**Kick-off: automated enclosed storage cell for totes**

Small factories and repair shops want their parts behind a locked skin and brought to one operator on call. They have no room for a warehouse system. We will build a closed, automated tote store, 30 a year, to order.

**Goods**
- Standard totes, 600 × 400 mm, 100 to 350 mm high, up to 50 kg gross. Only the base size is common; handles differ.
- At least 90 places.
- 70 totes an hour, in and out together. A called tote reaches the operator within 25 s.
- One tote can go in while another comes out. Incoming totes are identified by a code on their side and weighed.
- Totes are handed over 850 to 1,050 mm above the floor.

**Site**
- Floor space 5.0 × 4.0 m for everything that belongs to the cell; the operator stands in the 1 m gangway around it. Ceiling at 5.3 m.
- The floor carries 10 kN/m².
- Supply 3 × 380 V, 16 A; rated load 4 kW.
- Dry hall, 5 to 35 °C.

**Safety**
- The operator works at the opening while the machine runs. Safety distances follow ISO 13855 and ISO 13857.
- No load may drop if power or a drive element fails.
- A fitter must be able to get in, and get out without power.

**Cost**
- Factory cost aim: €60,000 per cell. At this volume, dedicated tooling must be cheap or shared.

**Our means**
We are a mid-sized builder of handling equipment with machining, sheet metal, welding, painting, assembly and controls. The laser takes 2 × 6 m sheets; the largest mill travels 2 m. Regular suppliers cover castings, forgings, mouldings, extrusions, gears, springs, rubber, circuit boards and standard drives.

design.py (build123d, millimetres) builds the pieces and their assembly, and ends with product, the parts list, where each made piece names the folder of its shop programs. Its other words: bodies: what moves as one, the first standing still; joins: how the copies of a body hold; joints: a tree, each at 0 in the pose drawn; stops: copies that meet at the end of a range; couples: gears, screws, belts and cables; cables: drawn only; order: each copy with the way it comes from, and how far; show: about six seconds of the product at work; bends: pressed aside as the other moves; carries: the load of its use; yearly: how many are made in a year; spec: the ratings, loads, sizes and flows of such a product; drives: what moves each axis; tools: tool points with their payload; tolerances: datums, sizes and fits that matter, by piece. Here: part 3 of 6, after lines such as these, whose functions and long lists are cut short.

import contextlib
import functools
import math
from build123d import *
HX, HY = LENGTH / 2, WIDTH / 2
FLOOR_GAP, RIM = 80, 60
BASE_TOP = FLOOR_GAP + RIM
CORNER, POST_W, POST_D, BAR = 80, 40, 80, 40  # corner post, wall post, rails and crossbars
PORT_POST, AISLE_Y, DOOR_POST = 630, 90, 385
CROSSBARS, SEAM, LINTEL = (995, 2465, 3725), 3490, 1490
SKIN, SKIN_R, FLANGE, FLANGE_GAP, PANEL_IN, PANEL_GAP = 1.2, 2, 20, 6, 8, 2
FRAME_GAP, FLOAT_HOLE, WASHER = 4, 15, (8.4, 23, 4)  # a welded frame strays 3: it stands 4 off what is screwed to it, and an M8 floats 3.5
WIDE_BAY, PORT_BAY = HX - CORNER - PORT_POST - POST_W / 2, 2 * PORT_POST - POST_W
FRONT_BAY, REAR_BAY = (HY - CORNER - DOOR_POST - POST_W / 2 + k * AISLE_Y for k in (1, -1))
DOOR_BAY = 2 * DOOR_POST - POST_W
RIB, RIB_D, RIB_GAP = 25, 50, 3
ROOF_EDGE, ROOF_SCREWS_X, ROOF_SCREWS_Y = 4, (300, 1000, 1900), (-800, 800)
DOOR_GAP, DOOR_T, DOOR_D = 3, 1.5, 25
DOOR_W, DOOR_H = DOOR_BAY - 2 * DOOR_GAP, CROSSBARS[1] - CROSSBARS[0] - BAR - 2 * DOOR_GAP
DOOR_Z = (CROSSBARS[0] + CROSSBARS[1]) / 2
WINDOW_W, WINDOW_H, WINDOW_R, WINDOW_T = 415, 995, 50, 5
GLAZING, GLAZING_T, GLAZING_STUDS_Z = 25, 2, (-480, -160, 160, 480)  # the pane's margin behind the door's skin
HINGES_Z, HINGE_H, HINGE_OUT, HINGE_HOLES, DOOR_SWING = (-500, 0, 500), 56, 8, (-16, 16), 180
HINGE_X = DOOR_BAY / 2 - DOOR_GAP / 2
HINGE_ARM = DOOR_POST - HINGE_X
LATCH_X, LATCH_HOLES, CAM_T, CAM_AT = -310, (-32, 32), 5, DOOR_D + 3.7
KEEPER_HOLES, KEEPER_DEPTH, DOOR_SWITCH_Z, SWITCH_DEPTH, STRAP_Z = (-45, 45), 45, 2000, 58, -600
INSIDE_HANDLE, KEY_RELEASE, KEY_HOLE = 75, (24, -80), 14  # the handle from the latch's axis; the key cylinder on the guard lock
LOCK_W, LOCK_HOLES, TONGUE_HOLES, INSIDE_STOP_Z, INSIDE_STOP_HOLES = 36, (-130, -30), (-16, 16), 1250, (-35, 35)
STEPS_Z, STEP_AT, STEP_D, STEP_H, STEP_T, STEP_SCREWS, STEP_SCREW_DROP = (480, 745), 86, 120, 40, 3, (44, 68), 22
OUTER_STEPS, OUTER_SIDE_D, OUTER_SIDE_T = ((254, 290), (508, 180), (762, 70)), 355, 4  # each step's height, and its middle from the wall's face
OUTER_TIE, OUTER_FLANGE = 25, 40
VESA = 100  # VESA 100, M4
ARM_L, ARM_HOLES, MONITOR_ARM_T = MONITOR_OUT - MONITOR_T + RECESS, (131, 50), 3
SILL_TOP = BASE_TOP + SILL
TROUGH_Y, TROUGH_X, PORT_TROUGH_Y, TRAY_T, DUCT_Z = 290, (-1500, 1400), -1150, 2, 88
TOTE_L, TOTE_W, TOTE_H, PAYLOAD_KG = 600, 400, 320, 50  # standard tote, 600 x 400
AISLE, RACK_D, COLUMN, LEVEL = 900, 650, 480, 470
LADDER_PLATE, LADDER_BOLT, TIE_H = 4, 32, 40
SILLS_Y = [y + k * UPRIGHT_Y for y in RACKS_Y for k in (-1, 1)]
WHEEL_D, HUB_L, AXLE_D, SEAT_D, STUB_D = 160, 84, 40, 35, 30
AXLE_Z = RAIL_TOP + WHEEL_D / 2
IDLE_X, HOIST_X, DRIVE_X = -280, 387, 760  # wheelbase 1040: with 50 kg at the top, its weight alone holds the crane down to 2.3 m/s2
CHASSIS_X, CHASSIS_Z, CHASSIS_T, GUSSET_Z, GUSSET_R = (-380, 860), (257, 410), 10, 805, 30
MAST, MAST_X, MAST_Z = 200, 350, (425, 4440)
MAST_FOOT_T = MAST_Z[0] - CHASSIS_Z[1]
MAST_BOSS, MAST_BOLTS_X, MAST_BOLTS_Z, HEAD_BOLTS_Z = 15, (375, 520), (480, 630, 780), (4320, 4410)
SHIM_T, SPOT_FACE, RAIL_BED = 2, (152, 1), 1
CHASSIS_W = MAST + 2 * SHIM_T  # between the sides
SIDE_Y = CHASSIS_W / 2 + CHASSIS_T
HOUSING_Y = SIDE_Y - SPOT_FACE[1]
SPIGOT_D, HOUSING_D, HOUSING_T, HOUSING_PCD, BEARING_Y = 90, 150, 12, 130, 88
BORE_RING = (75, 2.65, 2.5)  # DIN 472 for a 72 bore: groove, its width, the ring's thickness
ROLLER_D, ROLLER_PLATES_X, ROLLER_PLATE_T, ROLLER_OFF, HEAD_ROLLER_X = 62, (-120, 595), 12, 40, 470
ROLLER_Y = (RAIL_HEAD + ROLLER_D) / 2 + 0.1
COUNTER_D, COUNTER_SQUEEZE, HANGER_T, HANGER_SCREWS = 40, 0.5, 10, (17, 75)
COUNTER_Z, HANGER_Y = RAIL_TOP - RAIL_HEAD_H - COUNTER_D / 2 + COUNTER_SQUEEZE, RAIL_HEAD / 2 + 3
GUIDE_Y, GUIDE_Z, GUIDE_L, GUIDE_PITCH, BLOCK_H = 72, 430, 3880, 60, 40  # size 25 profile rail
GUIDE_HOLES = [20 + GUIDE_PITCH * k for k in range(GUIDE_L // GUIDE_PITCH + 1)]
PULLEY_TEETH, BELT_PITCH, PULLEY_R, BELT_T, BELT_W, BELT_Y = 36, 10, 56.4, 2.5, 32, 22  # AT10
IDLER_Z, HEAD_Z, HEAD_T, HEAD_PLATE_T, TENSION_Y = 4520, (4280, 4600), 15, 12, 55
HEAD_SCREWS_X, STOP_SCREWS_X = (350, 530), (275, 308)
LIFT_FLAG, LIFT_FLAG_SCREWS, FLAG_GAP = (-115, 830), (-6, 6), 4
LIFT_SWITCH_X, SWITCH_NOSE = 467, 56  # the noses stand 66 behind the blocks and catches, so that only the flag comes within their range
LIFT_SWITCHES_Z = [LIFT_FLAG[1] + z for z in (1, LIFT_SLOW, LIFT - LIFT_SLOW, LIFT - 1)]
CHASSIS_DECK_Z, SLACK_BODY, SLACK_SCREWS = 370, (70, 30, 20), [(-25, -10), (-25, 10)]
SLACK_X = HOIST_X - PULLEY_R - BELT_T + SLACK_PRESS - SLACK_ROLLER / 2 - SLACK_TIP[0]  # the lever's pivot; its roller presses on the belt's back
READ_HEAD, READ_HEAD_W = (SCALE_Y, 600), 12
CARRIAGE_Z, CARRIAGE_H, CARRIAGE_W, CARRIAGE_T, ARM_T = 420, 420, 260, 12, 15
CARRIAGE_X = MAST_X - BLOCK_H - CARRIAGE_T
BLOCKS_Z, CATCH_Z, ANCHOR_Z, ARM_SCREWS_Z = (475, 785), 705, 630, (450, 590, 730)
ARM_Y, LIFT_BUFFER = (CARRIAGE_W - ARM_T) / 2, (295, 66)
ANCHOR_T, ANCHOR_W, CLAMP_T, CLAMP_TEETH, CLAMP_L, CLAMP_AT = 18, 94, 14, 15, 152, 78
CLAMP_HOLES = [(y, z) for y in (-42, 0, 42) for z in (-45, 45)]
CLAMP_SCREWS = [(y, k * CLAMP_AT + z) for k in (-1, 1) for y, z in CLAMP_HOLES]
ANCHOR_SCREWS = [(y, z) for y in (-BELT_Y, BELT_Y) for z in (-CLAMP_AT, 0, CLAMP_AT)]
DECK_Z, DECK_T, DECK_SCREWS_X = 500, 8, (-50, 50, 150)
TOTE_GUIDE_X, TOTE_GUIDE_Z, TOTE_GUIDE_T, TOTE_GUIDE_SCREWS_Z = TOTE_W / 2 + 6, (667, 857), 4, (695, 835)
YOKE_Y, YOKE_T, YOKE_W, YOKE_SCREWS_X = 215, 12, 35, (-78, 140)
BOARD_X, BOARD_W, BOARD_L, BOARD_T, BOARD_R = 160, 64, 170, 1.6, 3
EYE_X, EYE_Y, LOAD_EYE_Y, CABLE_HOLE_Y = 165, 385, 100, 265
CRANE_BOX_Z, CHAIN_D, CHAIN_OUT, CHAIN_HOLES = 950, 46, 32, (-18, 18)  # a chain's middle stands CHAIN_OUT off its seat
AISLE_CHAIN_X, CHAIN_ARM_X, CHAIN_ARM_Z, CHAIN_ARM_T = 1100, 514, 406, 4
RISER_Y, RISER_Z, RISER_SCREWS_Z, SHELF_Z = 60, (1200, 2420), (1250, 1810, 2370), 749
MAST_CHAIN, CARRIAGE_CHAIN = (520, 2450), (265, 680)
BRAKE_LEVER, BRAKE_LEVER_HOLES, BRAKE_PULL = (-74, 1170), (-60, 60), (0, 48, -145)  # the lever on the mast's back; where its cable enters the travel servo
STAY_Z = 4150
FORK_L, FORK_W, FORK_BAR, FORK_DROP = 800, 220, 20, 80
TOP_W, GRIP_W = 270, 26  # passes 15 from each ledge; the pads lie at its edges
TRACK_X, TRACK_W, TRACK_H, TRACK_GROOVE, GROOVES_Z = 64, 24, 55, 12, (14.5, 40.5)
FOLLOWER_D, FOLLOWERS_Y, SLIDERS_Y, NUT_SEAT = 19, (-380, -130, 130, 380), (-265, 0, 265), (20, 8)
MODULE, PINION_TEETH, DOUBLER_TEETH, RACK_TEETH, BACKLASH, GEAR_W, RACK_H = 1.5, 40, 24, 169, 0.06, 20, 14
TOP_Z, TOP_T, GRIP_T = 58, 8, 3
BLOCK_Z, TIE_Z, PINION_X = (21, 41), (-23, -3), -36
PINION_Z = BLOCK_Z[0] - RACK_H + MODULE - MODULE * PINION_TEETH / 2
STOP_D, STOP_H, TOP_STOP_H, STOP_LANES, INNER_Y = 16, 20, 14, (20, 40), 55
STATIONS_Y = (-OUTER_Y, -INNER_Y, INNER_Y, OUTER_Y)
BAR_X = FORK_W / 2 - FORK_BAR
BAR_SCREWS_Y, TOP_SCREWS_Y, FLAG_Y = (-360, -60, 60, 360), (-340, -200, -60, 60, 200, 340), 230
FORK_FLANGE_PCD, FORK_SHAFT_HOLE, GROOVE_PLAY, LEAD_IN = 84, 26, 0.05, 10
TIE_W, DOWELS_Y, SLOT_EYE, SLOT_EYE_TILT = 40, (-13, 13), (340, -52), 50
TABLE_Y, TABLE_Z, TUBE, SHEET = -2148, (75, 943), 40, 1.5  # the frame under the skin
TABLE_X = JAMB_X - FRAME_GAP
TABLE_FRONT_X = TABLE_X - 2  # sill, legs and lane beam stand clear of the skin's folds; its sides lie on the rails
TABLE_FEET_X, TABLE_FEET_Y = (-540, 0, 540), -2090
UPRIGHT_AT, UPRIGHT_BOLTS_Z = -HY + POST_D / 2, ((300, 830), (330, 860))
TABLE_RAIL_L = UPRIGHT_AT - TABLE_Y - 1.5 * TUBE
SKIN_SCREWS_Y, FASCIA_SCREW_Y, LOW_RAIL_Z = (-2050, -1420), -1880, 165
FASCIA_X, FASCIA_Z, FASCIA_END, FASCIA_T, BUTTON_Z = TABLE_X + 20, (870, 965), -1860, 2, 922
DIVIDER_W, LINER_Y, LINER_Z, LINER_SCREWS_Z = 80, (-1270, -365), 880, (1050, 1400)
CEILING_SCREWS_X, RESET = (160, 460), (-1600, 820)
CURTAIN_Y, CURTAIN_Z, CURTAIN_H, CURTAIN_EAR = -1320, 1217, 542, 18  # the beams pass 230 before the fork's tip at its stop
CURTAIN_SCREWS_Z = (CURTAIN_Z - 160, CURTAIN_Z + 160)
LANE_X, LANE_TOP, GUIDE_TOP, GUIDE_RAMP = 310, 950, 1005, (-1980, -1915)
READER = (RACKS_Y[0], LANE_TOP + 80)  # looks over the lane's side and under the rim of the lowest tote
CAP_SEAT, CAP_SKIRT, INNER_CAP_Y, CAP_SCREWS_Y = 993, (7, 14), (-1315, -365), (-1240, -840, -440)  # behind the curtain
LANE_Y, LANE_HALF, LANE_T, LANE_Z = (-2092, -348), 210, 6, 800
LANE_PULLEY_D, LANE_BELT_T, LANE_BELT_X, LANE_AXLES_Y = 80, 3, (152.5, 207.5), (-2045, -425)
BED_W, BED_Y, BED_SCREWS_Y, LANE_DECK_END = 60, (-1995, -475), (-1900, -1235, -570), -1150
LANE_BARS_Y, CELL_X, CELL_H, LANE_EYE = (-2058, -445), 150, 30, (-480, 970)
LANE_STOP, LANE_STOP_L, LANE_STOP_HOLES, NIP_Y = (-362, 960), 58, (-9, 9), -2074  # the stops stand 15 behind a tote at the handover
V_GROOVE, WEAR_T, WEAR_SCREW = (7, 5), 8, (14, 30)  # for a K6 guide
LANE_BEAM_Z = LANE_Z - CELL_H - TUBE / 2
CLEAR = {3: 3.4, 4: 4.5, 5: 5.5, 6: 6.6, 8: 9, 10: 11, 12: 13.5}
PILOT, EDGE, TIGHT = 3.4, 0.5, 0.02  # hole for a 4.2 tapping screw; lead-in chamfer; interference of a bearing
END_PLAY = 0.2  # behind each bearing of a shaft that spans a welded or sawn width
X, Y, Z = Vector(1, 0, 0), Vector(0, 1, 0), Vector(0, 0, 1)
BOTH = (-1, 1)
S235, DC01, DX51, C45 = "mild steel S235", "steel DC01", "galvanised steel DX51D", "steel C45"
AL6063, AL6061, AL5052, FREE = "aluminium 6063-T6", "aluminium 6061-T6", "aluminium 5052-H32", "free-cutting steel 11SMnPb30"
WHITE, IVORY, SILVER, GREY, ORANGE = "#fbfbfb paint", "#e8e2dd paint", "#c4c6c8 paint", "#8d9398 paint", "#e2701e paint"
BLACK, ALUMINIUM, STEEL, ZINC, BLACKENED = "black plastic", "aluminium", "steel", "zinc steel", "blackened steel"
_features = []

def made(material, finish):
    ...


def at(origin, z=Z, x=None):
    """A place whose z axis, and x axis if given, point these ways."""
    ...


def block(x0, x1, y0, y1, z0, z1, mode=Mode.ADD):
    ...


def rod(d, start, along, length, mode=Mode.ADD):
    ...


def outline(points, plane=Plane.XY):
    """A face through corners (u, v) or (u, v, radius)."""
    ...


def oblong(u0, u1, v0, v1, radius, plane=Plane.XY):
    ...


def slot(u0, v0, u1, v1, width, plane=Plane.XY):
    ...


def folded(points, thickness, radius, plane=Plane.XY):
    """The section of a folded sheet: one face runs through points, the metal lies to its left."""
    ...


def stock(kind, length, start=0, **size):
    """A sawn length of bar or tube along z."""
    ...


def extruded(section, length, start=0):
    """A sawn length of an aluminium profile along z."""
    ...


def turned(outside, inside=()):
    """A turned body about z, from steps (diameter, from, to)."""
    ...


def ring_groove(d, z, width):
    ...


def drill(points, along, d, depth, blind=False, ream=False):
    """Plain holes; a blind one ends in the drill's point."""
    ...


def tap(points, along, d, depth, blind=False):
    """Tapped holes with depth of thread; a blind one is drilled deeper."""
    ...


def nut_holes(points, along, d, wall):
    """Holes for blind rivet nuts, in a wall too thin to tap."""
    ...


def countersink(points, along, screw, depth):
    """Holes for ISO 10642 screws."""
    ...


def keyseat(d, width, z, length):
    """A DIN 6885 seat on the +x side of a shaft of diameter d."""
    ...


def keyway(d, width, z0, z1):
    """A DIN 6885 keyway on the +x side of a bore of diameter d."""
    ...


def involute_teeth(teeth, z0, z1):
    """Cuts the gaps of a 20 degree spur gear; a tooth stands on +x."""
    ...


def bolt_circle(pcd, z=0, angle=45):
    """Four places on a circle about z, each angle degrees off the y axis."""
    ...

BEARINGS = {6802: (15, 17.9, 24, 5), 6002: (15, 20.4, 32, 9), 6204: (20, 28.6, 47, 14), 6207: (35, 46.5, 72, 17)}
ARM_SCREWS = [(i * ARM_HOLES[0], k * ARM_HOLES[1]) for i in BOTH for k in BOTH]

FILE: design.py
def rib(bay):  # runs from post to post at a pair of tabs; the longest bears 700 N
    with BuildPart() as p:
        stock("angle", bay - 2 * RIB_GAP, RIB_GAP - bay / 2, w=RIB, h=RIB_D, wall=1.5)
    return p.part


@made(DX51, ZINC)
def make_wide_rib():
    return rib(WIDE_BAY)


@made(DX51, ZINC)
def make_middle_rib():
    return rib(PORT_BAY)


@made(DX51, ZINC)
def make_end_rib():
    return rib(FRONT_BAY)


@made(DX51, ZINC)
def make_narrow_rib():
    return rib(REAR_BAY)


@made(DX51, ZINC)
def make_monitor_rib():
    with BuildPart() as p:
        stock("channel", PORT_BAY - 30, 15 - PORT_BAY / 2, w=160, h=RIB, wall=2)
        drill([(v, 0, u) for u, v in ARM_SCREWS], Y, CLEAR[6], 2)
        drill([(0, 0, 0)], Y, 30, 2)
    return p.part


@made(DC01, GREY)
def make_monitor_arm():
    t = MONITOR_ARM_T
    with BuildPart() as p:
        half = [(148, 0), (105, 0), (105, t - ARM_L)]
        extrude(folded(half + [(-u, v) for u, v in half[::-1]], t, t), 70, both=True)
        nut_holes([(u, 0, v) for u, v in ARM_SCREWS], -Y, 6, t)
        drill([(i * VESA / 2, -ARM_L, k * VESA / 2) for i in BOTH for k in BOTH], Y, CLEAR[4], t)
        drill([(0, -ARM_L, 0)], Y, 30, t)
    return p.part


ROOF_MIDDLE_SCREWS = [(i * ROOF_SCREWS_X[0], k * (HY - BAR / 2)) for i in BOTH for k in BOTH] + [(i * (PORT_POST - 10), y) for i in BOTH for y in ROOF_SCREWS_Y]
ROOF_END_SCREWS = [(x, k * (HY - BAR / 2)) for x in ROOF_SCREWS_X[1:] for k in BOTH] + [(x, y) for x in (PORT_POST + 10, HX - BAR / 2) for y in ROOF_SCREWS_Y]


def roof_sheet(x0, x1, screws):
    with BuildPart() as p:
        extrude(oblong(x0, x1, ROOF_EDGE - HY, HY - ROOF_EDGE, 8), SKIN)
        drill([(x, y, SKIN) for x, y in screws], -Z, 5, SKIN)
    return p.part


@made(DC01, WHITE)
def make_middle_roof():
    return roof_sheet(0.5 - PORT_POST, PORT_POST - 0.5, ROOF_MIDDLE_SCREWS)


@made(DC01, WHITE)
def make_end_roof():
    return roof_sheet(PORT_POST + 0.5, HX - ROOF_EDGE, ROOF_END_SCREWS)


DOOR_SCREWS = [(HINGE_X - HINGE_ARM, z + k) for z in HINGES_Z for k in HINGE_HOLES]
DOOR_EARTH = (HINGE_X - HINGE_ARM, 0, HINGES_Z[0])
GLAZING_X = (WINDOW_W + GLAZING) / 2
WINDOW_STUDS = [(k * GLAZING_X, z) for k in BOTH for z in GLAZING_STUDS_Z]
TONGUE = ((LOCK_W - DOOR_BAY) / 2, DOOR_SWITCH_Z - DOOR_Z)
TONGUE_STUDS = [(TONGUE[0], TONGUE[1] + z) for z in TONGUE_HOLES]


def pan(w, h, depth, thickness, radius):
    """A sheet on y = 0, 2 w by 2 h, with its four edges folded toward +y."""
    relief = radius + thickness + 1
    extrude(folded([(-w, depth), (-w, 0), (w, 0), (w, depth)], thickness, radius), h - relief, both=True)
    extrude(folded([(depth, h), (0, h), (0, -h), (depth, -h)], thickness, radius, Plane.YZ), w - relief, both=True)


def window_face(margin, radius):
    w, h = WINDOW_W / 2 + margin, WINDOW_H / 2 + margin
    return oblong(-w, w, -h, h, radius, Plane.XZ)


@made(DC01, IVORY)
def make_door():
    with BuildPart() as p:
        pan(DOOR_W / 2, DOOR_H / 2, DOOR_D, DOOR_T, 2.5)
        extrude(window_face(0, WINDOW_R), DOOR_T, dir=Y, mode=Mode.SUBTRACT)
        drill([(x, 0, z) for x, z in DOOR_SCREWS], Y, 6.4, DOOR_T)
        drill([DOOR_EARTH], Y, 5, DOOR_T)  # under the lowest hinge
        drill([(x, 0, z) for x, z in (*WINDOW_STUDS, *TONGUE_STUDS)], Y, 5, DOOR_T)
        drill([(KEY_RELEASE[0] - DOOR_BAY / 2, 0, TONGUE[1] + KEY_RELEASE[1])], Y, KEY_HOLE, DOOR_T)  # for the guard lock's key
        drill([(LATCH_X, 0, 0)], Y, 18.4, DOOR_T)
        drill([(LATCH_X, 0, z) for z in LATCH_HOLES], Y, CLEAR[4], DOOR_T)
    return p.part


@made("PC", "#66625f plastic")
def make_window():
    with BuildPart() as p:
        extrude(window_face(GLAZING, 8), WINDOW_T, dir=Y)
        drill([(x, 0, z) for x, z in WINDOW_STUDS], Y, 7, WINDOW_T)  # room for the pane to grow
    return p.part


@made(AL6063, ALUMINIUM)
def make_glazing_strip():
    length = WINDOW_H + 2 * GLAZING
    with BuildPart() as p:
        stock("rect", length, -length / 2, w=GLAZING, h=GLAZING_T)
        drill([(0, -GLAZING_T / 2, z) for z in GLAZING_STUDS_Z], Y, CLEAR[5], GLAZING_T)
    return p.part


@made(S235, WHITE)
def make_outer_step_side():  # stands on the floor; one shape serves both sides, and its slot allows for the base's levelling
    t, low, high = OUTER_SIDE_T, OUTER_STEPS[0][0], OUTER_STEPS[-1][0]
    with BuildPart() as p:
        extrude(outline([(-9, 0), (-9, high), (-135, high, 10), (-OUTER_SIDE_D, low, 10), (-OUTER_SIDE_D, 0)], Plane.YZ), t, dir=X)
        extrude(folded([(OUTER_FLANGE, 0), (0, 0), (0, -50)], t, t), BASE_TOP - 5, dir=Z)
        extrude(slot(OUTER_TIE, FLOOR_GAP + RIM / 2 - 10, OUTER_TIE, FLOOR_GAP + RIM / 2 + 10, 11, Plane.XZ), t, both=True, mode=Mode.SUBTRACT)
        drill([(0, y - STEP_AT - out, z - STEP_SCREW_DROP) for z, out in OUTER_STEPS for y in STEP_SCREWS], X, CLEAR[6], t)
    return p.part


@made(AL5052, ALUMINIUM)
def make_step():  # two lead from the hatch down to the tread plate, and three up to it from outside; of chequer plate
    half = DOOR_BAY / 2 - FRAME_GAP
    with BuildPart() as p:
        pan(half, STEP_D / 2, STEP_H, STEP_T, 4)
        for k in BOTH:
            drill([(k * half, STEP_SCREW_DROP, y - STEP_AT) for y in STEP_SCREWS], -k * X, CLEAR[6], STEP_T)
    return p.part


@made(S235, ZINC)
def make_latch_cam():  # its tail carries the inside handle, which is pushed down to open
    half = [(INSIDE_HANDLE + 11, 11, 8), (0, 11), (-46, 8, 5)]
    with BuildPart() as p:
        extrude(outline(half + [(x, -z, *r) for x, z, *r in half[::-1]], Plane.XZ), CAM_T, dir=Y)
        block(-4.1, 4.1, 0, CAM_T, -4.1, 4.1, Mode.SUBTRACT)
        tap([(INSIDE_HANDLE, CAM_T, 0)], -Y, 6, CAM_T)
    return p.part


@made(S235, ZINC)
def make_keeper():
    with BuildPart() as p:
        stock("angle", 120, -60, w=35, h=22, wall=3)
        drill([(KEEPER_DEPTH - DOOR_D, 0, z) for z in KEEPER_HOLES], Y, CLEAR[5], 3)
    return p.part


# ======== Crane

AXLES_X = (IDLE_X, HOIST_X, DRIVE_X)


def across(points, thickness):
    """A plate of the crane: its outline in x and z, centred on y = 0."""
    extrude(outline(points, Plane.XZ), thickness / 2, both=True)


CLAMPING_HOLES = [(x, AXLE_Z) for x in (-160, 60, 260, 520, 640)]  # hold the chassis while its seats are milled


def chassis_side(k):
    """Its outer face looks toward k y, and is faced round each bearing seat. The bores are closed all round, so that both edges carry the mast's moment."""
    (x0, x1), (z0, z1), y, (d, depth) = CHASSIS_X, CHASSIS_Z, k * CHASSIS_T / 2, SPOT_FACE
    across([(x0, z0), (x1, z0), (x1, z1), (x1 - 60, z1, 30), (MAST_X + MAST + 10, GUSSET_Z, 30), (MAST_X, GUSSET_Z, 6), (MAST_X, z1, GUSSET_R), (x0, z1)], CHASSIS_T)
    for x in AXLES_X:
        rod(SPIGOT_D, (x, y, AXLE_Z), -k * Y, CHASSIS_T, Mode.SUBTRACT)
        rod(d, (x, y, AXLE_Z), -k * Y, depth, Mode.SUBTRACT)
        tap([(x + v, y - k * depth, AXLE_Z + u) for u, v, _ in bolt_circle(HOUSING_PCD, 0, 30)], -k * Y, 8, CHASSIS_T - depth)
    drill([(x, y, z) for x in MAST_BOLTS_X for z in MAST_BOLTS_Z], -k * Y, CLEAR[10], CHASSIS_T)
    drill([(x, y, z) for x, z in CLAMPING_HOLES], -k * Y, CLEAR[6], CHASSIS_T)


@made(S235, ORANGE)
def make_chassis_side():
    with BuildPart() as p:
        chassis_side(1)
        tap([(CHAIN_ARM_X + x, CHASSIS_T / 2, CHAIN_ARM_Z + 28) for x in CHAIN_HOLES], -Y, 6, CHASSIS_T)
    return p.part


@made(S235, ORANGE)
def make_chassis_drive_side():
    with BuildPart() as p:
        chassis_side(-1)
    return p.part


@made(S235, ORANGE)
def make_chassis_end():
    with BuildPart() as p:
        block(-CHASSIS_T / 2, CHASSIS_T / 2, -CHASSIS_W / 2, CHASSIS_W / 2, 0, CHASSIS_Z[1] - CHASSIS_Z[0])
    return p.part


@made(S235, ORANGE)
def make_roller_plate():  # carries two guide rollers and the hangers of two counter rollers
    t, (pitch, y) = ROLLER_PLATE_T, HANGER_SCREWS
    with BuildPart() as p:
        stock("rect", CHASSIS_W, -CHASSIS_W / 2, w=t, h=150)
        drill([(t / 2, ROLLER_OFF, k * ROLLER_Y) for k in BOTH], -X, 12.2, t)
        drill([(t / 2, i * pitch - ROLLER_OFF, k * y) for i in BOTH for k in BOTH], -X, CLEAR[10], t)
    return p.part


@made(S235, ORANGE)
def make_chassis_deck():
    with BuildPart() as p:
        block(-40, LIFT_BUFFER[0] + 25, -CHASSIS_W / 2, CHASSIS_W / 2, 0, CHASSIS_T)
        extrude(slot(40, 0, 170, 0, 90), CHASSIS_T, mode=Mode.SUBTRACT)
        tap([(LIFT_BUFFER[0], k * LIFT_BUFFER[1], CHASSIS_T) for k in BOTH], -Z, 10, CHASSIS_T)
        extrude(oblong(round(SLACK_X) - 12, MAST_X, -BELT_Y - 14, BELT_Y + 14, 5), CHASSIS_T, mode=Mode.SUBTRACT)  # passes the slack-belt levers
        tap([(SLACK_X + x, k * BELT_Y + y, CHASSIS_T) for x, y in SLACK_SCREWS for k in BOTH], -Z, 4, CHASSIS_T)
    return p.part


@made(S235, ORANGE)
def make_mast_foot():
    with BuildPart() as p:
        block(0, MAST, -CHASSIS_W / 2, CHASSIS_W / 2, 0, MAST_FOOT_T)
        extrude(oblong(65, 125, -55, 55, 12), MAST_FOOT_T, mode=Mode.SUBTRACT)
    return p.part


@made(DX51, ZINC)
def make_mast_shim():  # the mast goes in with 2 of room a side; shims 1 to 3 thick are picked to fill it
    with BuildPart() as p:
        extrude(oblong(-20, 20, MAST_Z[0], GUSSET_Z - 5, 4, Plane.XZ), SHIM_T / 2, both=True)
        drill([(0, SHIM_T / 2, z) for z in MAST_BOLTS_Z], -Y, CLEAR[10], SHIM_T)
    return p.part


@made(S235, ZINC)
def make_roller_hanger():  # at the drive's peak force each bears 1.1 kN
    pitch, y = HANGER_SCREWS
    with BuildPart() as p:
        stock("angle", 60, -30, w=80, h=60, wall=HANGER_T)
        drill([(CHASSIS_Z[0] - COUNTER_Z, 0, 0)], Y, 12.2, HANGER_T)
        tap([(0, y - HANGER_Y, k * pitch) for k in BOTH], X, 10, HANGER_T)
    return p.part


@made(S235, ZINC)
def make_chain_arm():
    with BuildPart() as p:
        extrude(folded([(SIDE_Y, 42), (SIDE_Y, 0), (TROUGH_Y + 25, 0)], CHAIN_ARM_T, CHAIN_ARM_T, Plane.YZ), 32, both=True)
        drill([(x, SIDE_Y, 28) for x in CHAIN_HOLES], Y, CLEAR[6], CHAIN_ARM_T)
        drill([(x, TROUGH_Y, 0) for x in CHAIN_HOLES], Z, CLEAR[6], CHAIN_ARM_T)
    return p.part


@made(AL6063, ALUMINIUM)
def make_cable_riser():  # the carriage's cables are tied in it
    with BuildPart() as p:
        stock("channel", RISER_Z[1] - RISER_Z[0], RISER_Z[0], w=50, h=40, wall=2)
        drill([(0, 0, z) for z in RISER_SCREWS_Z], Y, CLEAR[4], 2)
    return p.part


@made(AL6061, ALUMINIUM)
def make_chain_spacer():
    with BuildPart() as p:
        stock("rect", 60, -30, w=40, h=(CARRIAGE_W - MAST) / 2)
        drill([(0, (MAST - CARRIAGE_W) / 4, z) for z in CHAIN_HOLES], Y, CLEAR[6], (CARRIAGE_W - MAST) / 2)
    return p.part


@made(C45, BLACKENED)
def make_bearing_housing():  # goes on with its bearing inside, pushed by a sleeve that reaches the inner ring through the open end
    ring, (groove, width, _) = BEARING_Y - HOUSING_Y, BORE_RING
    inner, seat, z = ring - 8, ring + 17 + END_PLAY, ring - END_PLAY - width
    with BuildPart() as p:
        turned([(SPIGOT_D - 0.15, inner, 0), (HOUSING_D, 0, HOUSING_T)], [(72.02, inner, seat), (62, seat, HOUSING_T)])  # H7: the standing ring of a 6207 floats in it
        rod(groove, (0, 0, z), Z, width, Mode.SUBTRACT)
        _features.append({"kind": "groove", "d": groove, "z": z, "width": width})
        drill(bolt_circle(HOUSING_PCD, HOUSING_T, 30), -Z, CLEAR[8], HOUSING_T)
    return p.part

STUB_KEY_Z = HOUSING_Y + HOUSING_T + 42


def axle(stub):
    seat = SEAT_D + 0.01  # k6 for a 6207
    turned([(seat, -BEARING_Y - 17, -BEARING_Y), (46, -BEARING_Y, -HUB_L / 2), (AXLE_D - 0.02, -HUB_L / 2, BEARING_Y), (seat, BEARING_Y, BEARING_Y + 17), *stub])
    keyseat(AXLE_D, 12, 0, 80)


@made(C45, STEEL)
def make_drive_axle():
    with BuildPart() as p:
        axle([(STUB_D - 0.02, BEARING_Y + 17, STUB_KEY_Z + 36)])
        keyseat(STUB_D, 8, STUB_KEY_Z, 56)
    return p.part


@made(C45, STEEL)
def make_idle_axle():
    with BuildPart() as p:
        axle([])
    return p.part


@made(FREE, STEEL)
def make_axle_sleeve():
    with BuildPart() as p:
        turned([(46, 0, BEARING_Y - HUB_L / 2)], [(AXLE_D + 0.1, 0, BEARING_Y - HUB_L / 2)])
    return p.part


@functools.cache
def mast_section():
    """200 x 200, with a slot in each side and thick walls where the gussets and cheeks are screwed on.

    Each rail has a shallow bed, but only the master rail a shoulder: the other is set parallel by the running blocks, then tightened.
    """
    h, near, far = MAST / 2, GUIDE_Y - 11.5, GUIDE_Y + 12.5
    shoulder, free = [(0, near - 7), (-2, near - 5), (-2, near), (RAIL_BED, near)], [(0, near - 1), (RAIL_BED, near - 1)]
    side = [(RAIL_BED, far), (0, far), (0, h, 3), (81, h), (81, h - 4), (77, h - 4), (77, h - 10), (93, h - 10), (93, h - 4), (89, h - 4), (89, h), (MAST, h, 5)]
    room = [(10, h - MAST_BOSS, 2), (36, h - MAST_BOSS, 3), (43, h - 8, 3), (66, h - 8, 3), (72, h - 15, 3), (98, h - 15, 3), (104, h - 8, 3), (130, h - 8, 4)]
    rear = [(136, h - 8, 4), (152, h - 8, 3), (159, h - MAST_BOSS, 3), (MAST - 6, h - MAST_BOSS, 4)]
    with BuildSketch() as section:
        add(outline(shoulder + side + [(u, -v, *r) for u, v, *r in (free + side)[::-1]]))
        for half in (room, rear):
            add(outline(half + [(u, -v, r) for u, v, r in half[::-1]]), mode=Mode.SUBTRACT)
    return section.sketch


@made(AL6063, ALUMINIUM)
def make_mast():  # longer than a mill's travel, so its rail seats are cast true in epoxy instead of skimmed
    z0, h = MAST_Z[0], MAST / 2
    with BuildPart() as p:
        extruded(mast_section(), MAST_Z[1] - z0)
        tap([(RAIL_BED, k * GUIDE_Y, GUIDE_Z + z - z0) for k in BOTH for z in GUIDE_HOLES], X, 6, 10 - RAIL_BED)
        for k in BOTH:
            tap([(x - MAST_X, k * h, z - z0) for x in MAST_BOLTS_X for z in (*MAST_BOLTS_Z, *HEAD_BOLTS_Z)], -k * Y, 10, MAST_BOSS)
        tap([(LIFT_SWITCH_X + k * 7 - MAST_X, -h, z - z0) for z in LIFT_SWITCHES_Z for k in BOTH], Y, 4, 8)
        tap([(MAST, 0, CRANE_BOX_Z + k * 82 - z0) for k in BOTH], -X, 5, 6)
        tap([(MAST, BRAKE_LEVER[0], BRAKE_LEVER[1] + z - z0) for z in BRAKE_LEVER_HOLES], -X, 5, 6)
        for k in BOTH:  # for the lugs of the straps that stay the mast until the top rail holds it
            tap([(MAST_BOLTS_X[1] - MAST_X, k * h, STAY_Z - z0)], -k * Y, 10, MAST_BOSS)
        tap([(MAST, RISER_Y, z - z0) for z in RISER_SCREWS_Z], -X, 4, 6)
        tap([(MAST, y, SHELF_Z + 28 - z0) for y in CHAIN_HOLES], -X, 6, 6)
        tap([(MAST_CHAIN[0] - MAST_X, h, MAST_CHAIN[1] + z - z0) for z in CHAIN_HOLES], -Y, 6, MAST_BOSS)
    return p.part


NOSE_X, NOSE_Z = 262, HEAD_Z[0] + 12
HEAD_Y = (MAST + HEAD_T) / 2


@made(AL6061, ALUMINIUM)
def make_head_cheek():
    z0, z1 = HEAD_Z
    with BuildPart() as p:
        across([(NOSE_X, NOSE_Z), (335, NOSE_Z, 5), (355, z0, 5), (MAST_X + MAST, z0, 8), (MAST_X + MAST, z1), (330, z1), (NOSE_X, NOSE_Z + 60, 20)], HEAD_T)
        extrude(slot(HOIST_X, IDLER_Z - 20, HOIST_X, IDLER_Z + 20, 20.3, Plane.XZ), HEAD_T / 2, both=True, mode=Mode.SUBTRACT)
        drill([(x, HEAD_T / 2, z) for x in MAST_BOLTS_X for z in HEAD_BOLTS_Z], -Y, CLEAR[10], HEAD_T)
        tap([(x, 0, z1) for x in HEAD_SCREWS_X], -Z, 8, 21, blind=True)
        tap([(x, 0, NOSE_Z) for x in STOP_SCREWS_X], Z, 8, 21, blind=True)
    return p.part


@made(AL6061, ALUMINIUM)
def make_head_plate():
    with BuildPart() as p:
        extrude(oblong(330, MAST_X + MAST, -HEAD_Y - 13, HEAD_Y + 13, 8), HEAD_PLATE_T)
        drill([(x, k * HEAD_Y, 0) for x in HEAD_SCREWS_X for k in BOTH] + [(HOIST_X, k * TENSION_Y, 0) for k in BOTH], Z, CLEAR[8], HEAD_PLATE_T)
        drill([(HEAD_ROLLER_X, k * ROLLER_Y, 0) for k in BOTH], Z, 12.2, HEAD_PLATE_T)
    return p.part


@made(AL6061, ALUMINIUM)
def make_head_stop():
    with BuildPart() as p:
        stock("rect", 2 * HEAD_Y + 26, -HEAD_Y - 13, w=12, h=60)
        drill([(6, NOSE_X + 30 - x, k * HEAD_Y) for x in STOP_SCREWS_X for k in BOTH], -X, CLEAR[8], 12)
        tap([(6, NOSE_X + 30 - LIFT_BUFFER[0], k * LIFT_BUFFER[1]) for k in BOTH], -X, 10, 12)
    return p.part


IDLER_Y = (BELT_Y - 19, BELT_Y + 19)


@made(C45, STEEL)
def make_idler_shaft():
    (y0, y1), end = IDLER_Y, HEAD_Y + 6
    with BuildPart() as p:
        turned([(19.9, -end, -y1 - 3), (20.01, -y1 - 3, -y0), (26, -y0, y0), (20.01, y0, y1 + 3), (19.9, y1 + 3, end)])  # k6 for a 6204
        for z in (y1, -y1 - 1.3):
            ring_groove(19, z, 1.3)  # DIN 471
        tap([(10, 0, k * TENSION_Y) for k in BOTH], -X, 8, 20)
    return p.part


@made(AL6061, ALUMINIUM)
def make_head_idler():
    with BuildPart() as p:
        turned([(122, -19, -17), (2 * PULLEY_R, -17, 17), (122, 17, 19)], [(47 - TIGHT, -19, -5), (41, -5, 5), (47 - TIGHT, 5, 19)])  # N7 for two 6204
    return p.part


BLOCK_SCREWS = [(j * GUIDE_Y + i * 17.5, z + k * 17.5) for j in BOTH for z in (*BLOCKS_Z, CATCH_Z) for i in BOTH for k in BOTH]


@made(AL6061, ALUMINIUM)
def make_carriage_plate():
    with BuildPart() as p:
        extrude(oblong(-CARRIAGE_W / 2 - 5, CARRIAGE_W / 2 + 5, 0, CARRIAGE_H, 8, Plane.YZ), CARRIAGE_T)
        drill([(0, y, z - CARRIAGE_Z) for y, z in BLOCK_SCREWS], X, CLEAR[6], CARRIAGE_T)
        drill([(0, y, ANCHOR_Z + z - CARRIAGE_Z) for y, z in ANCHOR_SCREWS], X, CLEAR[8], CARRIAGE_T)
        drill([(0, y, ANCHOR_Z + z - CARRIAGE_Z) for y, z in CLAMP_SCREWS], X, 12, CARRIAGE_T)  # clear the heads of the belt clamps' screws
        drill([(0, READ_HEAD[0], READ_HEAD[1] + k * 20 - CARRIAGE_Z) for k in BOTH], X, CLEAR[4], CARRIAGE_T)
        drill([(0, k * ARM_Y, z - CARRIAGE_Z) for k in BOTH for z in ARM_SCREWS_Z], X, CLEAR[8], CARRIAGE_T)
        drill([(0, LIFT_FLAG[0] + y, LIFT_FLAG[1] - CARRIAGE_Z) for y in LIFT_FLAG_SCREWS], X, CLEAR[5], CARRIAGE_T)
    return p.part


@made(S235, ZINC)
def make_lift_flag():  # reaches back along the mast's side to the noses of the lift's slow-down and end switches
    with BuildPart() as p:
        stock("rect", LIFT_SWITCH_X - SWITCH_NOSE - FLAG_GAP - CARRIAGE_X - CARRIAGE_T, w=25, h=20)
        tap([(y, 0, 0) for y in LIFT_FLAG_SCREWS], Z, 5, 11, blind=True)
    return p.part


@made(AL6061, ALUMINIUM)
def make_carriage_arm():
    x = CARRIAGE_X
    with BuildPart() as p:
        across([(x, CARRIAGE_Z), (x, 760), (x - 40, 760, 10), (210, DECK_Z, 10), (-FORK_W / 2, DECK_Z), (-FORK_W / 2, DECK_Z - 35, 8), (100, CARRIAGE_Z, 40)], ARM_T)
        tap([(x, 0, z) for z in ARM_SCREWS_Z], -X, 8, 21, blind=True)
        tap([(u, 0, DECK_Z) for u in DECK_SCREWS_X], -Z, 8, 20, blind=True)
        tap([(CARRIAGE_CHAIN[0], ARM_T / 2, CARRIAGE_CHAIN[1] + z) for z in CHAIN_HOLES], -Y, 6, ARM_T)
    return p.part


BOARD_HOLES = [(i * (BOARD_W / 2 - 5), k * (BOARD_L / 2 - 5)) for i in BOTH for k in BOTH]
EYES_Y = (-EYE_Y, LOAD_EYE_Y, EYE_Y)  # look up past each end of the tote, and at its bottom


@made(AL6061, ALUMINIUM)
def make_carriage_deck():
    with BuildPart() as p:
        extrude(oblong(-FORK_W / 2 - 3, 198, -405, 405, 12), DECK_T)
        for y0, y1 in ((-340, -170), (-80, 80), (170, 340)):
            extrude(oblong(-65, 65, y0, y1, 25), DECK_T, mode=Mode.SUBTRACT)
        drill([(x, k * ARM_Y, DECK_T) for x in DECK_SCREWS_X for k in BOTH], -Z, CLEAR[8], DECK_T)
        drill([(k * (BAR_X + FORK_BAR / 2), y, DECK_T) for y in BAR_SCREWS_Y for k in BOTH], -Z, CLEAR[8], DECK_T)
        drill([(x, k * YOKE_Y, DECK_T) for x in YOKE_SCREWS_X for k in BOTH], -Z, CLEAR[6], DECK_T)
        drill([(EYE_X, y, DECK_T) for y in EYES_Y], -Z, 10, DECK_T)
        drill([(EYE_X + i * 12, y, DECK_T) for i in BOTH for y in EYES_Y], -Z, CLEAR[3], DECK_T)
        drill([(EYE_X, k * CABLE_HOLE_Y, DECK_T) for k in BOTH], -Z, 20, DECK_T)
        tap([(BOARD_X + x, y, DECK_T) for x, y in BOARD_HOLES], -Z, 3, DECK_T)
    return p.part


@made(AL6061, ALUMINIUM)
def make_guide_yoke():  # passes under the deck and holds both tote guides
    inner, top = TOTE_GUIDE_X + TOTE_GUIDE_T, TOTE_GUIDE_Z[1]
    half = [(inner, DECK_Z, 10), (inner, top), (inner + YOKE_W, top, 15), (inner + YOKE_W, DECK_Z - 40, 30)]
    with BuildPart() as p:
        across(half + [(-x, z, *r) for x, z, *r in half[::-1]], YOKE_T)
        tap([(x, 0, DECK_Z) for x in YOKE_SCREWS_X], -Z, 6, 14, blind=True)
        for k in BOTH:
            tap([(k * inner, 0, z) for z in TOTE_GUIDE_SCREWS_Z], k * X, 5, 12, blind=True)
    return p.part


@made(AL5052, ALUMINIUM)
def make_tote_guide():  # stands 6 beside the tote's rim, with a lead-in at each end
    (z0, z1), end, flare = TOTE_GUIDE_Z, TOTE_L / 2 + 15, (20, 55)
    half = [(flare[0], end), (0, end - flare[1])]
    with BuildPart() as p:
        extrude(folded(half + [(x, -y) for x, y in half[::-1]], TOTE_GUIDE_T, 6, Plane.XY.offset(z0)), z1 - z0, dir=Z)
        countersink([(0, k * YOKE_Y, z) for k in BOTH for z in TOTE_GUIDE_SCREWS_Z], X, 5, TOTE_GUIDE_T)
    return p.part


@made(AL6061, ALUMINIUM)
def make_belt_anchor():  # the belts are clamped to it in the open, before the carriage plate goes on
    half = CLAMP_AT + CLAMP_L / 2
    with BuildPart() as p:
        block(-ANCHOR_W / 2, ANCHOR_W / 2, -half, half, 0, ANCHOR_T)
        drill([(u, v, ANCHOR_T) for u, v in CLAMP_SCREWS], -Z, CLEAR[5], ANCHOR_T)
        tap([(u, v, ANCHOR_T) for u, v in ANCHOR_SCREWS], -Z, 8, ANCHOR_T)
    return p.part


@functools.cache
def clamp_section():
    """Gaps for AT10 teeth: 5 at the tip, 2.5 high, flanks at 25 degrees."""
    tip, depth, end = 2.55, 2.6, CLAMP_L / 2
    root = tip + depth * math.tan(math.radians(25))
    middles = [BELT_PITCH * (k - (CLAMP_TEETH - 1) / 2) for k in range(CLAMP_TEETH)]
    gaps = [corner for u in middles for corner in ((u - root, 0, 0.6), (u - tip, -depth), (u + tip, -depth), (u + root, 0, 0.6))]
    return outline([(-end, -CLAMP_T, 1), (-end, 0, 1), *gaps, (end, 0, 1), (end, -CLAMP_T, 1)])


@made(AL6061, ALUMINIUM)
def make_belt_clamp():  # 15 teeth bear 3.5 kN a belt, against 2 kN at the hoist's peak; it stands 0.2 off the belts that it squeezes
    with BuildPart() as p:
        extruded(clamp_section(), ANCHOR_W, -ANCHOR_W / 2)
        tap([(v, -CLAMP_T, u) for u, v in CLAMP_HOLES], Y, 5, CLAMP_T)
    return p.part


@made("FR4", "green")
def make_sensor_board():
    with BuildPart() as p:
        extrude(oblong(-BOARD_W / 2, BOARD_W / 2, -BOARD_L / 2, BOARD_L / 2, BOARD_R), BOARD_T)
        drill([(x, y, 0) for x, y in BOARD_HOLES], Z, 3.2, BOARD_T)
    return p.part


# ======== Fork

FORK_FLANGE = [(v, PINION_Z + u) for u, v, _ in bolt_circle(FORK_FLANGE_PCD, 0, 30)]
TIE_MID, SWITCH_Z = sum(TIE_Z) / 2, -30
SLOT_EYES = [at((FORK_BAR, k * SLOT_EYE[0], SLOT_EYE[1]), X, (k * Y).rotate(Axis.X, k * SLOT_EYE_TILT)) for k in BOTH]
SLOT_EYE_SCREWS = [(place * Pos(k * 9, 0, 0)).position for place in SLOT_EYES for k in BOTH]
TOP_STOPS = [(STOP_LANES[0], -INNER_Y), (STOP_LANES[1], INNER_Y)]


def roller_holes(z):
    """A KR19's shank sits in a reamed hole, and its nut in a counterbore."""
    for y in FOLLOWERS_Y:
        rod(NUT_SEAT[0], (FORK_BAR, y, z), -X, NUT_SEAT[1], Mode.SUBTRACT)
    drill([(0, y, z) for y in FOLLOWERS_Y], X, 8, FORK_BAR - NUT_SEAT[1] + 4, ream=True)
    tap([(0, y, z) for y in SLIDERS_Y], X, 10, FORK_BAR)


@made(AL6061, ALUMINIUM)
def make_base_bar():
    with BuildPart() as p:
        block(0, FORK_BAR, -FORK_L / 2, FORK_L / 2, -FORK_DROP, 26)
        rod(BEARINGS[6002][2] - TIGHT, (0, 0, PINION_Z), X, BEARINGS[6002][3] + END_PLAY, Mode.SUBTRACT)  # N7 for a 6002
        rod(FORK_SHAFT_HOLE, (0, 0, PINION_Z), X, FORK_BAR, Mode.SUBTRACT)
        chamfer(p.faces().sort_by(Axis.X)[0].inner_wires()[0].edges(), EDGE)
        roller_holes(GROOVES_Z[0])
        tap([(0, y, z) for y, z in FORK_FLANGE], X, 5, FORK_BAR)
        tap([(FORK_BAR, FLAG_Y, SWITCH_Z + k * 7) for k in BOTH], -X, 4, 11, blind=True)
        tap(SLOT_EYE_SCREWS, -X, 3, 10, blind=True)
        drill([(0, y, TIE_MID) for y in STATIONS_Y], X, CLEAR[8], FORK_BAR)
        drill([(0, y + v, TIE_MID) for y in STATIONS_Y for v in DOWELS_Y], X, 5, FORK_BAR, ream=True)  # reamed together with the base ties
        tap([(FORK_BAR / 2, y, -FORK_DROP) for y in BAR_SCREWS_Y], Z, 8, 20, blind=True)
    return p.part


@made(AL6061, ALUMINIUM)
def make_base_tie():  # two dowels in each end fix the rack's height and line the base bars up; bars and ties are screwed up bare on a gauge, reamed together and marked
    with BuildPart() as p:
        stock("rect", 2 * BAR_X, -BAR_X, w=TIE_Z[1] - TIE_Z[0], h=TIE_W)
        for k in BOTH:
            tap([(0, 0, k * BAR_X)], -k * Z, 8, 18, blind=True)
            drill([(0, v, k * BAR_X) for v in DOWELS_Y], -k * Z, 5, 12, blind=True, ream=True)
        drill([(-10, 0, 0)], X, CLEAR[5], 20)
        tap([(-10, 0, x) for x in STOP_LANES], X, 6, 20)
    return p.part


@made("alloy steel 42CrMo4", STEEL)
def make_track():  # from bar quenched and tempered to 30 HRC
    with BuildPart() as p:
        block(0, TRACK_W, -FORK_L / 2, FORK_L / 2, 0, TRACK_H)
        for z in GROOVES_Z:
            half, floor, end = FOLLOWER_D / 2 + GROOVE_PLAY, TRACK_W - TRACK_GROOVE, FORK_L / 2
            flank = [(-end, half + 1), (LEAD_IN - end, half), (end - LEAD_IN, half), (end, half + 1)]  # lead-ins for the followers
            extrude(outline([(y, z + h) for y, h in flank] + [(y, z - h) for y, h in flank[::-1]], Plane.YZ.offset(floor)), TRACK_GROOVE, dir=X, mode=Mode.SUBTRACT)
            countersink([(floor, y, z) for y in STATIONS_Y], -X, 6, floor)
        drill([(0, 0, TRACK_H / 2)], X, 10, 8.6, blind=True, ream=True)
    return p.part


@made(AL6061, ALUMINIUM)
def make_cross_block():
    (z0, z1), x = BLOCK_Z, TRACK_X
    half = [(x - 10, z0, 4.5), (x - 10, 5), (x, 5), (x, TRACK_H - 5), (x - 10, TRACK_H - 5), (x - 10, z1, 4.5)]
    with BuildPart() as p:
        across(half + [(-u, v, *r) for u, v, *r in half[::-1]], 20)
        for k in BOTH:
            tap([(k * x, 0, GROOVES_Z[0])], -k * X, 6, 10)
            tap([(k * x, 0, GROOVES_Z[1])], -k * X, 6, 10, blind=True)
        drill([(PINION_X, 0, z1)], -Z, CLEAR[5], z1 - z0)
        tap([(u, 0, z1) for u in STOP_LANES], -Z, 6, z1 - z0)
    return p.part


@made(C45, STEEL)
def make_rack():  # a gap lies in the middle and half a tooth at each end, so the pinion runs off it freely
    pitch, slope = math.pi * MODULE, math.tan(math.radians(20))
    length = math.floor(RACK_TEETH * pitch)
    with BuildPart() as p:
        stock("rect", length, -length / 2, w=GEAR_W, h=RACK_H)
        gap = [(RACK_H / 2 - MODULE + rise, pitch / 4 + BACKLASH / 2 + rise * slope) for rise in (-1.25 * MODULE, 1.5 * MODULE)]
        cutter = extrude(outline([*gap, *[(y, -z) for y, z in gap[::-1]]], Plane.YZ), GEAR_W, both=True, mode=Mode.PRIVATE)
        with Locations(*[(0, 0, pitch * (k - (RACK_TEETH - 1) / 2)) for k in range(RACK_TEETH)]):
            add(cutter, mode=Mode.SUBTRACT)
        tap([(0, -RACK_H / 2, y) for y in STATIONS_Y], Y, 5, 7.2, blind=True)
    return p.part


@made(C45, STEEL)
def make_fork_pinion():
    with BuildPart() as p:
        turned([(MODULE * (PINION_TEETH + 2), -GEAR_W / 2, GEAR_W / 2)], [(18, -GEAR_W / 2, GEAR_W / 2)])
        keyway(18, 6, -GEAR_W / 2, GEAR_W / 2)
        involute_teeth(PINION_TEETH, -GEAR_W / 2, GEAR_W / 2)
    return p.part


@made(C45, STEEL)
def make_doubling_pinion():
    h, seat, width = GEAR_W / 2, BEARINGS[6802][2] - TIGHT / 2, BEARINGS[6802][3]
    with BuildPart() as p:
        turned([(MODULE * (DOUBLER_TEETH + 2), -h, h)], [(seat, -h, width - h), (22, width - h, h - width), (seat, h - width, h)])  # M7 for two 6802
        involute_teeth(DOUBLER_TEETH, -h, h)
    return p.part


@made(C45, STEEL)
def make_doubling_pin():  # its groove sees 60 MPa at the rated force and 150 at the peak; the 12 step clears the drive rack
    h, end, rack = GEAR_W / 2, TRACK_X + 8, PINION_X + GEAR_W / 2 + 2
    with BuildPart() as p:
        turned([(9.97, -end, 0.5 - TRACK_X), (12, 0.5 - TRACK_X, rack), (14.97, rack, -h - 3), (15.005, -h - 3, h), (17.5, h, TRACK_X), (9.97, TRACK_X, end)])
        ring_groove(14.3, -h - 1.1, 1.1)  # DIN 471
    return p.part


FORK_KEY_X = -FORK_W / 2 - 17


@made(C45, STEEL)
def make_fork_shaft():
    shoulder = PINION_X + GEAR_W / 2
    with BuildPart() as p:
        turned([(13.98, FORK_KEY_X - 13, -BAR_X - 9), (15.01, -BAR_X - 9, -BAR_X), (17.98, -BAR_X, shoulder), (20, shoulder, BAR_X), (15.01, BAR_X, BAR_X + 9)])
        keyseat(18, 6, PINION_X, 18)
        keyseat(14, 5, FORK_KEY_X, 20)
    return p.part


@made(FREE, STEEL)
def make_pinion_sleeve():
    with BuildPart() as p:
        length = BAR_X + PINION_X - GEAR_W / 2
        turned([(20.4, 0, 2), (24, 2, length)], [(18.1, 0, length)])
    return p.part


def stop_pin(height, head):
    with BuildPart() as p:
        turned([(STOP_D, 0, height)], [(CLEAR[6], 0, height - head), (11, height - head, height)])
    return p.part


@made(FREE, BLACKENED)
def make_stop_pin():
    return stop_pin(STOP_H, 7)


@made(FREE, BLACKENED)
def make_top_stop_pin():  # stops the top member on the middle one, so that the gears don't have to
    return stop_pin(TOP_STOP_H, 6)


TOP_BAR_Z = 28


@made(AL6061, ALUMINIUM)
def make_top_bar():
    with BuildPart() as p:
        block(0, FORK_BAR, -FORK_L / 2, FORK_L / 2, TOP_BAR_Z, TOP_Z)
        roller_holes(GROOVES_Z[1])
        tap([(0, FLAG_Y, GROOVES_Z[1])], X, 5, FORK_BAR)
        tap([(FORK_BAR / 2, y, TOP_Z) for y in TOP_SCREWS_Y], -Z, 6, 14, blind=True)
    return p.part


@made(AL6061, ALUMINIUM)
def make_fork_top():
    with BuildPart() as p:
        extrude(oblong(-TOP_W / 2, TOP_W / 2, -FORK_L / 2, FORK_L / 2, 6), TOP_T)
        countersink([(k * (BAR_X + FORK_BAR / 2), y, TOP_T) for y in TOP_SCREWS_Y for k in BOTH], -Z, 6, TOP_T)
        countersink([(0, y, TOP_T) for y in STATIONS_Y], -Z, 5, TOP_T)
        tap([(x, y, TOP_T) for x, y in TOP_STOPS], -Z, 6, TOP_T)
    return p.part


@made("rubber NBR", "black rubber")
def make_grip_pad():  # nitrile rubber
    with BuildPart() as p:
        extrude(oblong(-GRIP_W / 2, GRIP_W / 2, -TOTE_L / 2 - 20, TOTE_L / 2 + 20, 8), GRIP_T)
    return p.part


@made(S235, ZINC)
def make_centre_flag():
    with BuildPart() as p:
        stock("rect", 16, -8, w=12, h=20)
        drill([(-6, 0, 0)], X, CLEAR[5], 12)
    return p.part


# ======== Port

PORTAL_Z = SILL_TOP + LADDER_PLATE
CELLS_X = [i * LANE_X + k * CELL_X for i in BOTH for k in BOTH]


@made(S235, GREY)
def make_portal_leg():
    with BuildPart() as p:
        stock("box", LINTEL - PORTAL_Z, w=TUBE, h=TUBE, wall=2)
        drill([(-TUBE / 2, 0, z - PORTAL_Z) for z in LINER_SCREWS_Z], X, PILOT, TUBE)
    return p.part


@made(S235, GREY)
def make_portal_beam():
    with BuildPart() as p:
        stock("box", 2 * PORT_POST + TUBE + 20, -PORT_POST - TUBE / 2 - 10, w=TUBE, h=TUBE, wall=4)
        nut_holes([(-TUBE / 2, 0, i * COLUMN + k * LADDER_BOLT) for i in (-1, 0, 1) for k in BOTH], X, 8, 4)
        tap([(TUBE / 2, 0, k * x) for x in CEILING_SCREWS_X for k in BOTH], -X, 4, 4)
    return p.part


def lane_beam(half, y):
    """A lane's screws float in both beams, so that the two frames pull no load cell sideways."""
    with BuildPart() as p:
        stock("box", 2 * half, -half, w=TUBE, h=80, wall=3)
        drill([(TUBE / 2, y, x) for x in CELLS_X], -X, WASHER[1] + 1, 3)
        drill([(-TUBE / 2, y, x) for x in CELLS_X], X, FLOAT_HOLE, 3)
    return p.part


@made(S235, GREY)
def make_inner_lane_beam():
    return lane_beam(PORT_POST + TUBE / 2, LANE_BARS_Y[1] - SILLS_Y[1] + TUBE / 2 + 40)


@made(S235, IVORY)
def make_outer_lane_beam():
    return lane_beam(TABLE_FRONT_X, LANE_BARS_Y[0] - TABLE_Y - TUBE - 40)


@made(S235, IVORY)
def make_table_sill():
    with BuildPart() as p:
        stock("box", 2 * TABLE_FRONT_X, -TABLE_FRONT_X, w=TUBE, h=80, wall=5)
        nut_holes([(TUBE / 2, TABLE_FEET_Y - TABLE_Y - 40, x) for x in TABLE_FEET_X], -X, 12, 5)
    return p.part


@made(S235, IVORY)
def make_table_leg():
    with BuildPart() as p:
        stock("box", TABLE_Z[1] - TABLE_Z[0] - TUBE, w=TUBE, h=TUBE, wall=3)
    return p.part


TABLE_UPRIGHT_Z = LOW_RAIL_Z - TUBE / 2


@made(S235, IVORY)
def make_table_upright():
    with BuildPart() as p:
        stock("box", TABLE_Z[1] - TABLE_UPRIGHT_Z, w=TUBE, h=TUBE, wall=4)
        for k, holes in zip(BOTH, UPRIGHT_BOLTS_Z):
            nut_holes([(k * TUBE / 2, 0, z - TABLE_UPRIGHT_Z) for z in holes], -k * X, 6, 4)
    return p.part


@made(S235, IVORY)
def make_table_rail():
    y0 = TABLE_Y + TUBE
    with BuildPart() as p:
        stock("box", TABLE_RAIL_L, w=TUBE, h=TUBE, wall=3)
        for k in BOTH:
            nut_holes([(0, k * TUBE / 2, y - y0) for y in (*SKIN_SCREWS_Y, FASCIA_SCREW_Y)], -k * Y, 5, 3)
        nut_holes([(-TUBE / 2, 0, y + 30 - y0) for y in SKIN_SCREWS_Y], X, 5, 3)
    return p.part


@made(S235, IVORY)
def make_table_beam():
    with BuildPart() as p:
        stock("box", 2 * (TABLE_X - TUBE), TUBE - TABLE_X, w=TUBE, h=TUBE, wall=3)
        nut_holes([(TUBE / 2, 0, k * 212) for k in BOTH], -X, 5, 3)
    return p.part


@made(S235, IVORY)
def make_divider():
    foot = LANE_BEAM_Z + TUBE / 2
    with BuildPart() as p:
        stock("box", LINTEL - FRAME_GAP - foot, w=DIVIDER_W, h=TUBE, wall=2)
        for k in BOTH:
            nut_holes([(k * DIVIDER_W / 2, CURTAIN_Y + CURTAIN_EAR - UPRIGHT_AT, z - foot) for z in CURTAIN_SCREWS_Z], -k * X, 4, 2)
    return p.part


RAIL_TOP_Z = TABLE_Z[1] - TUBE / 2
SKIN_SCREWS = [(y, z) for y in SKIN_SCREWS_Y for z in (LOW_RAIL_Z, RAIL_TOP_Z)]


@made(DC01, IVORY)
def make_table_skin():
    x, y = TABLE_X + SHEET, TABLE_Y - SHEET
    with BuildPart() as p:
        extrude(folded([(-x, -HY), (-x, y), (x, y), (x, -HY)], SHEET, 2, Plane.XY.offset(70)), TABLE_Z[1] - 70, dir=Z)
        for k in BOTH:
            drill([(k * x, v, z) for v, z in (*SKIN_SCREWS, (FASCIA_SCREW_Y, RAIL_TOP_Z))], -k * X, 6, SHEET)
        drill([(k * LANE_X, y, BUTTON_Z) for k in BOTH], Y, 22.5, SHEET)
        drill([(-x, *RESET)], X, 22.5, SHEET)
    return p.part


@made(DC01, "#d0d1cc paint")
def make_fascia():
    x, y = FASCIA_X, TABLE_Y - SHEET - FASCIA_T
    with BuildPart() as p:
        extrude(folded([(-x, FASCIA_END), (-x, y), (x, y), (x, FASCIA_END)], FASCIA_T, 12, Plane.XY.offset(FASCIA_Z[0])), FASCIA_Z[1] - FASCIA_Z[0], dir=Z)
        for k in BOTH:
            drill([(k * x, FASCIA_SCREW_Y, RAIL_TOP_Z)], -k * X, 6, FASCIA_T)
        drill([(k * LANE_X, y, BUTTON_Z) for k in BOTH], Y, 22.5, FASCIA_T)
    return p.part


@made(AL6061, ALUMINIUM)
def make_fascia_spacer():
    length = FASCIA_X - FASCIA_T - TABLE_X - SHEET
    with BuildPart() as p:
        turned([(14, 0, length)], [(CLEAR[5], 0, length)])
    return p.part


DECK_SCREWS = [(x, y + 30) for x in (TUBE / 2 - TABLE_X, 0, TABLE_X - TUBE / 2) for y in SKIN_SCREWS_Y]


@made(DC01, "#9fa09a paint")
def make_table_top():
    end, near, far = LINER_Y[0] - 1, LANE_X - LANE_HALF - LANE_T - 1.5, LANE_X + LANE_HALF + LANE_T + 1.5
    notch = DIVIDER_W / 2 + 4
    front, outer, inner = LANE_Y[0] - 2, LANE_HALF - 1.5, LANE_HALF - BED_W + 1.5
    # A tongue comes within 3 of each belt, so that no finger is drawn in
    tongues = [(LANE_X + u, y, 2) for a, b in ((outer, inner), (-inner, -outer)) for u, y in ((a, front), (a, NIP_Y), (b, NIP_Y), (b, front))]
    half = [(TABLE_X, TABLE_Y - 1, 3), (TABLE_X, end, 2), (far, end, 2), (far, front, 2), *tongues, (near, front, 2), (near, end, 2), (notch, end, 2), (notch, UPRIGHT_AT - TUBE / 2 - 3, 2)]
    with BuildPart() as p:
        extrude(outline(half + [(-u, v, r) for u, v, r in half[::-1]]), SHEET)
        drill([(x, y, SHEET) for x, y in DECK_SCREWS], -Z, 6, SHEET)
    return p.part


LINER_SCREWS = [(y, z) for y in SILLS_Y[:2] for z in LINER_SCREWS_Z]


def liner():
    extrude(oblong(*LINER_Y, LINER_Z, LINTEL - 2, 3, Plane.YZ), SKIN / 2, both=True)
    drill([(SKIN / 2, y, z) for y, z in LINER_SCREWS], -X, 5, SKIN)


@made(DC01, "#b8b5b0 paint")
def make_liner():
    with BuildPart() as p:
        liner()
    return p.part


@made(DC01, "#b8b5b0 paint")
def make_reader_liner():  # the code reader looks through it at the label on the tote's side
    y, z = READER
    with BuildPart() as p:
        liner()
        drill([(SKIN / 2, y + k * 27, z) for k in BOTH], -X, CLEAR[4], SKIN)
        drill([(SKIN / 2, y, z)], -X, 30, SKIN)
    return p.part


CEILING_SCREWS = [(k * (CEILING_SCREWS_X[1] - LANE_X), y) for k in BOTH for y in SILLS_Y[:2]]


@made(DC01, "#b8b5b0 paint")
def make_port_ceiling():
    with BuildPart() as p:
        extrude(oblong(-266, 266, BAR - HY + 1, LINER_Y[1], 3), -SKIN)
        drill([(x, y, 0) for x, y in CEILING_SCREWS], -Z, 5, SKIN)
    return p.part


BED_Z = LANE_TOP - LANE_BELT_T - WEAR_T - TUBE / 2
BED_SCREW_Z = BED_Z + 8
LANE_BAR_SCREWS = [(y + k * 18, LANE_Z + 10) for y in LANE_BARS_Y for k in BOTH]
LANE_STOP_SCREWS = [(LANE_STOP[0], LANE_STOP[1] + z) for z in LANE_STOP_HOLES]


RAMP_FOOT, RAMP_TOP = Vector(GUIDE_RAMP[0] - 15, TABLE_Z[1] + 4), Vector(GUIDE_RAMP[1], GUIDE_TOP)


def lane_side_face():
    y0, y1 = LANE_Y
    ramp = [(corner.X, corner.Y, 10) for corner in (RAMP_TOP, RAMP_FOOT)]
    return outline([(y0, LANE_Z - 2, 4), (y1, LANE_Z - 2, 4), (y1, CAP_SEAT, 10), (CURTAIN_Y, CAP_SEAT), (CURTAIN_Y, GUIDE_TOP), *ramp, (y0, RAMP_FOOT.Y, 4)], Plane.YZ)
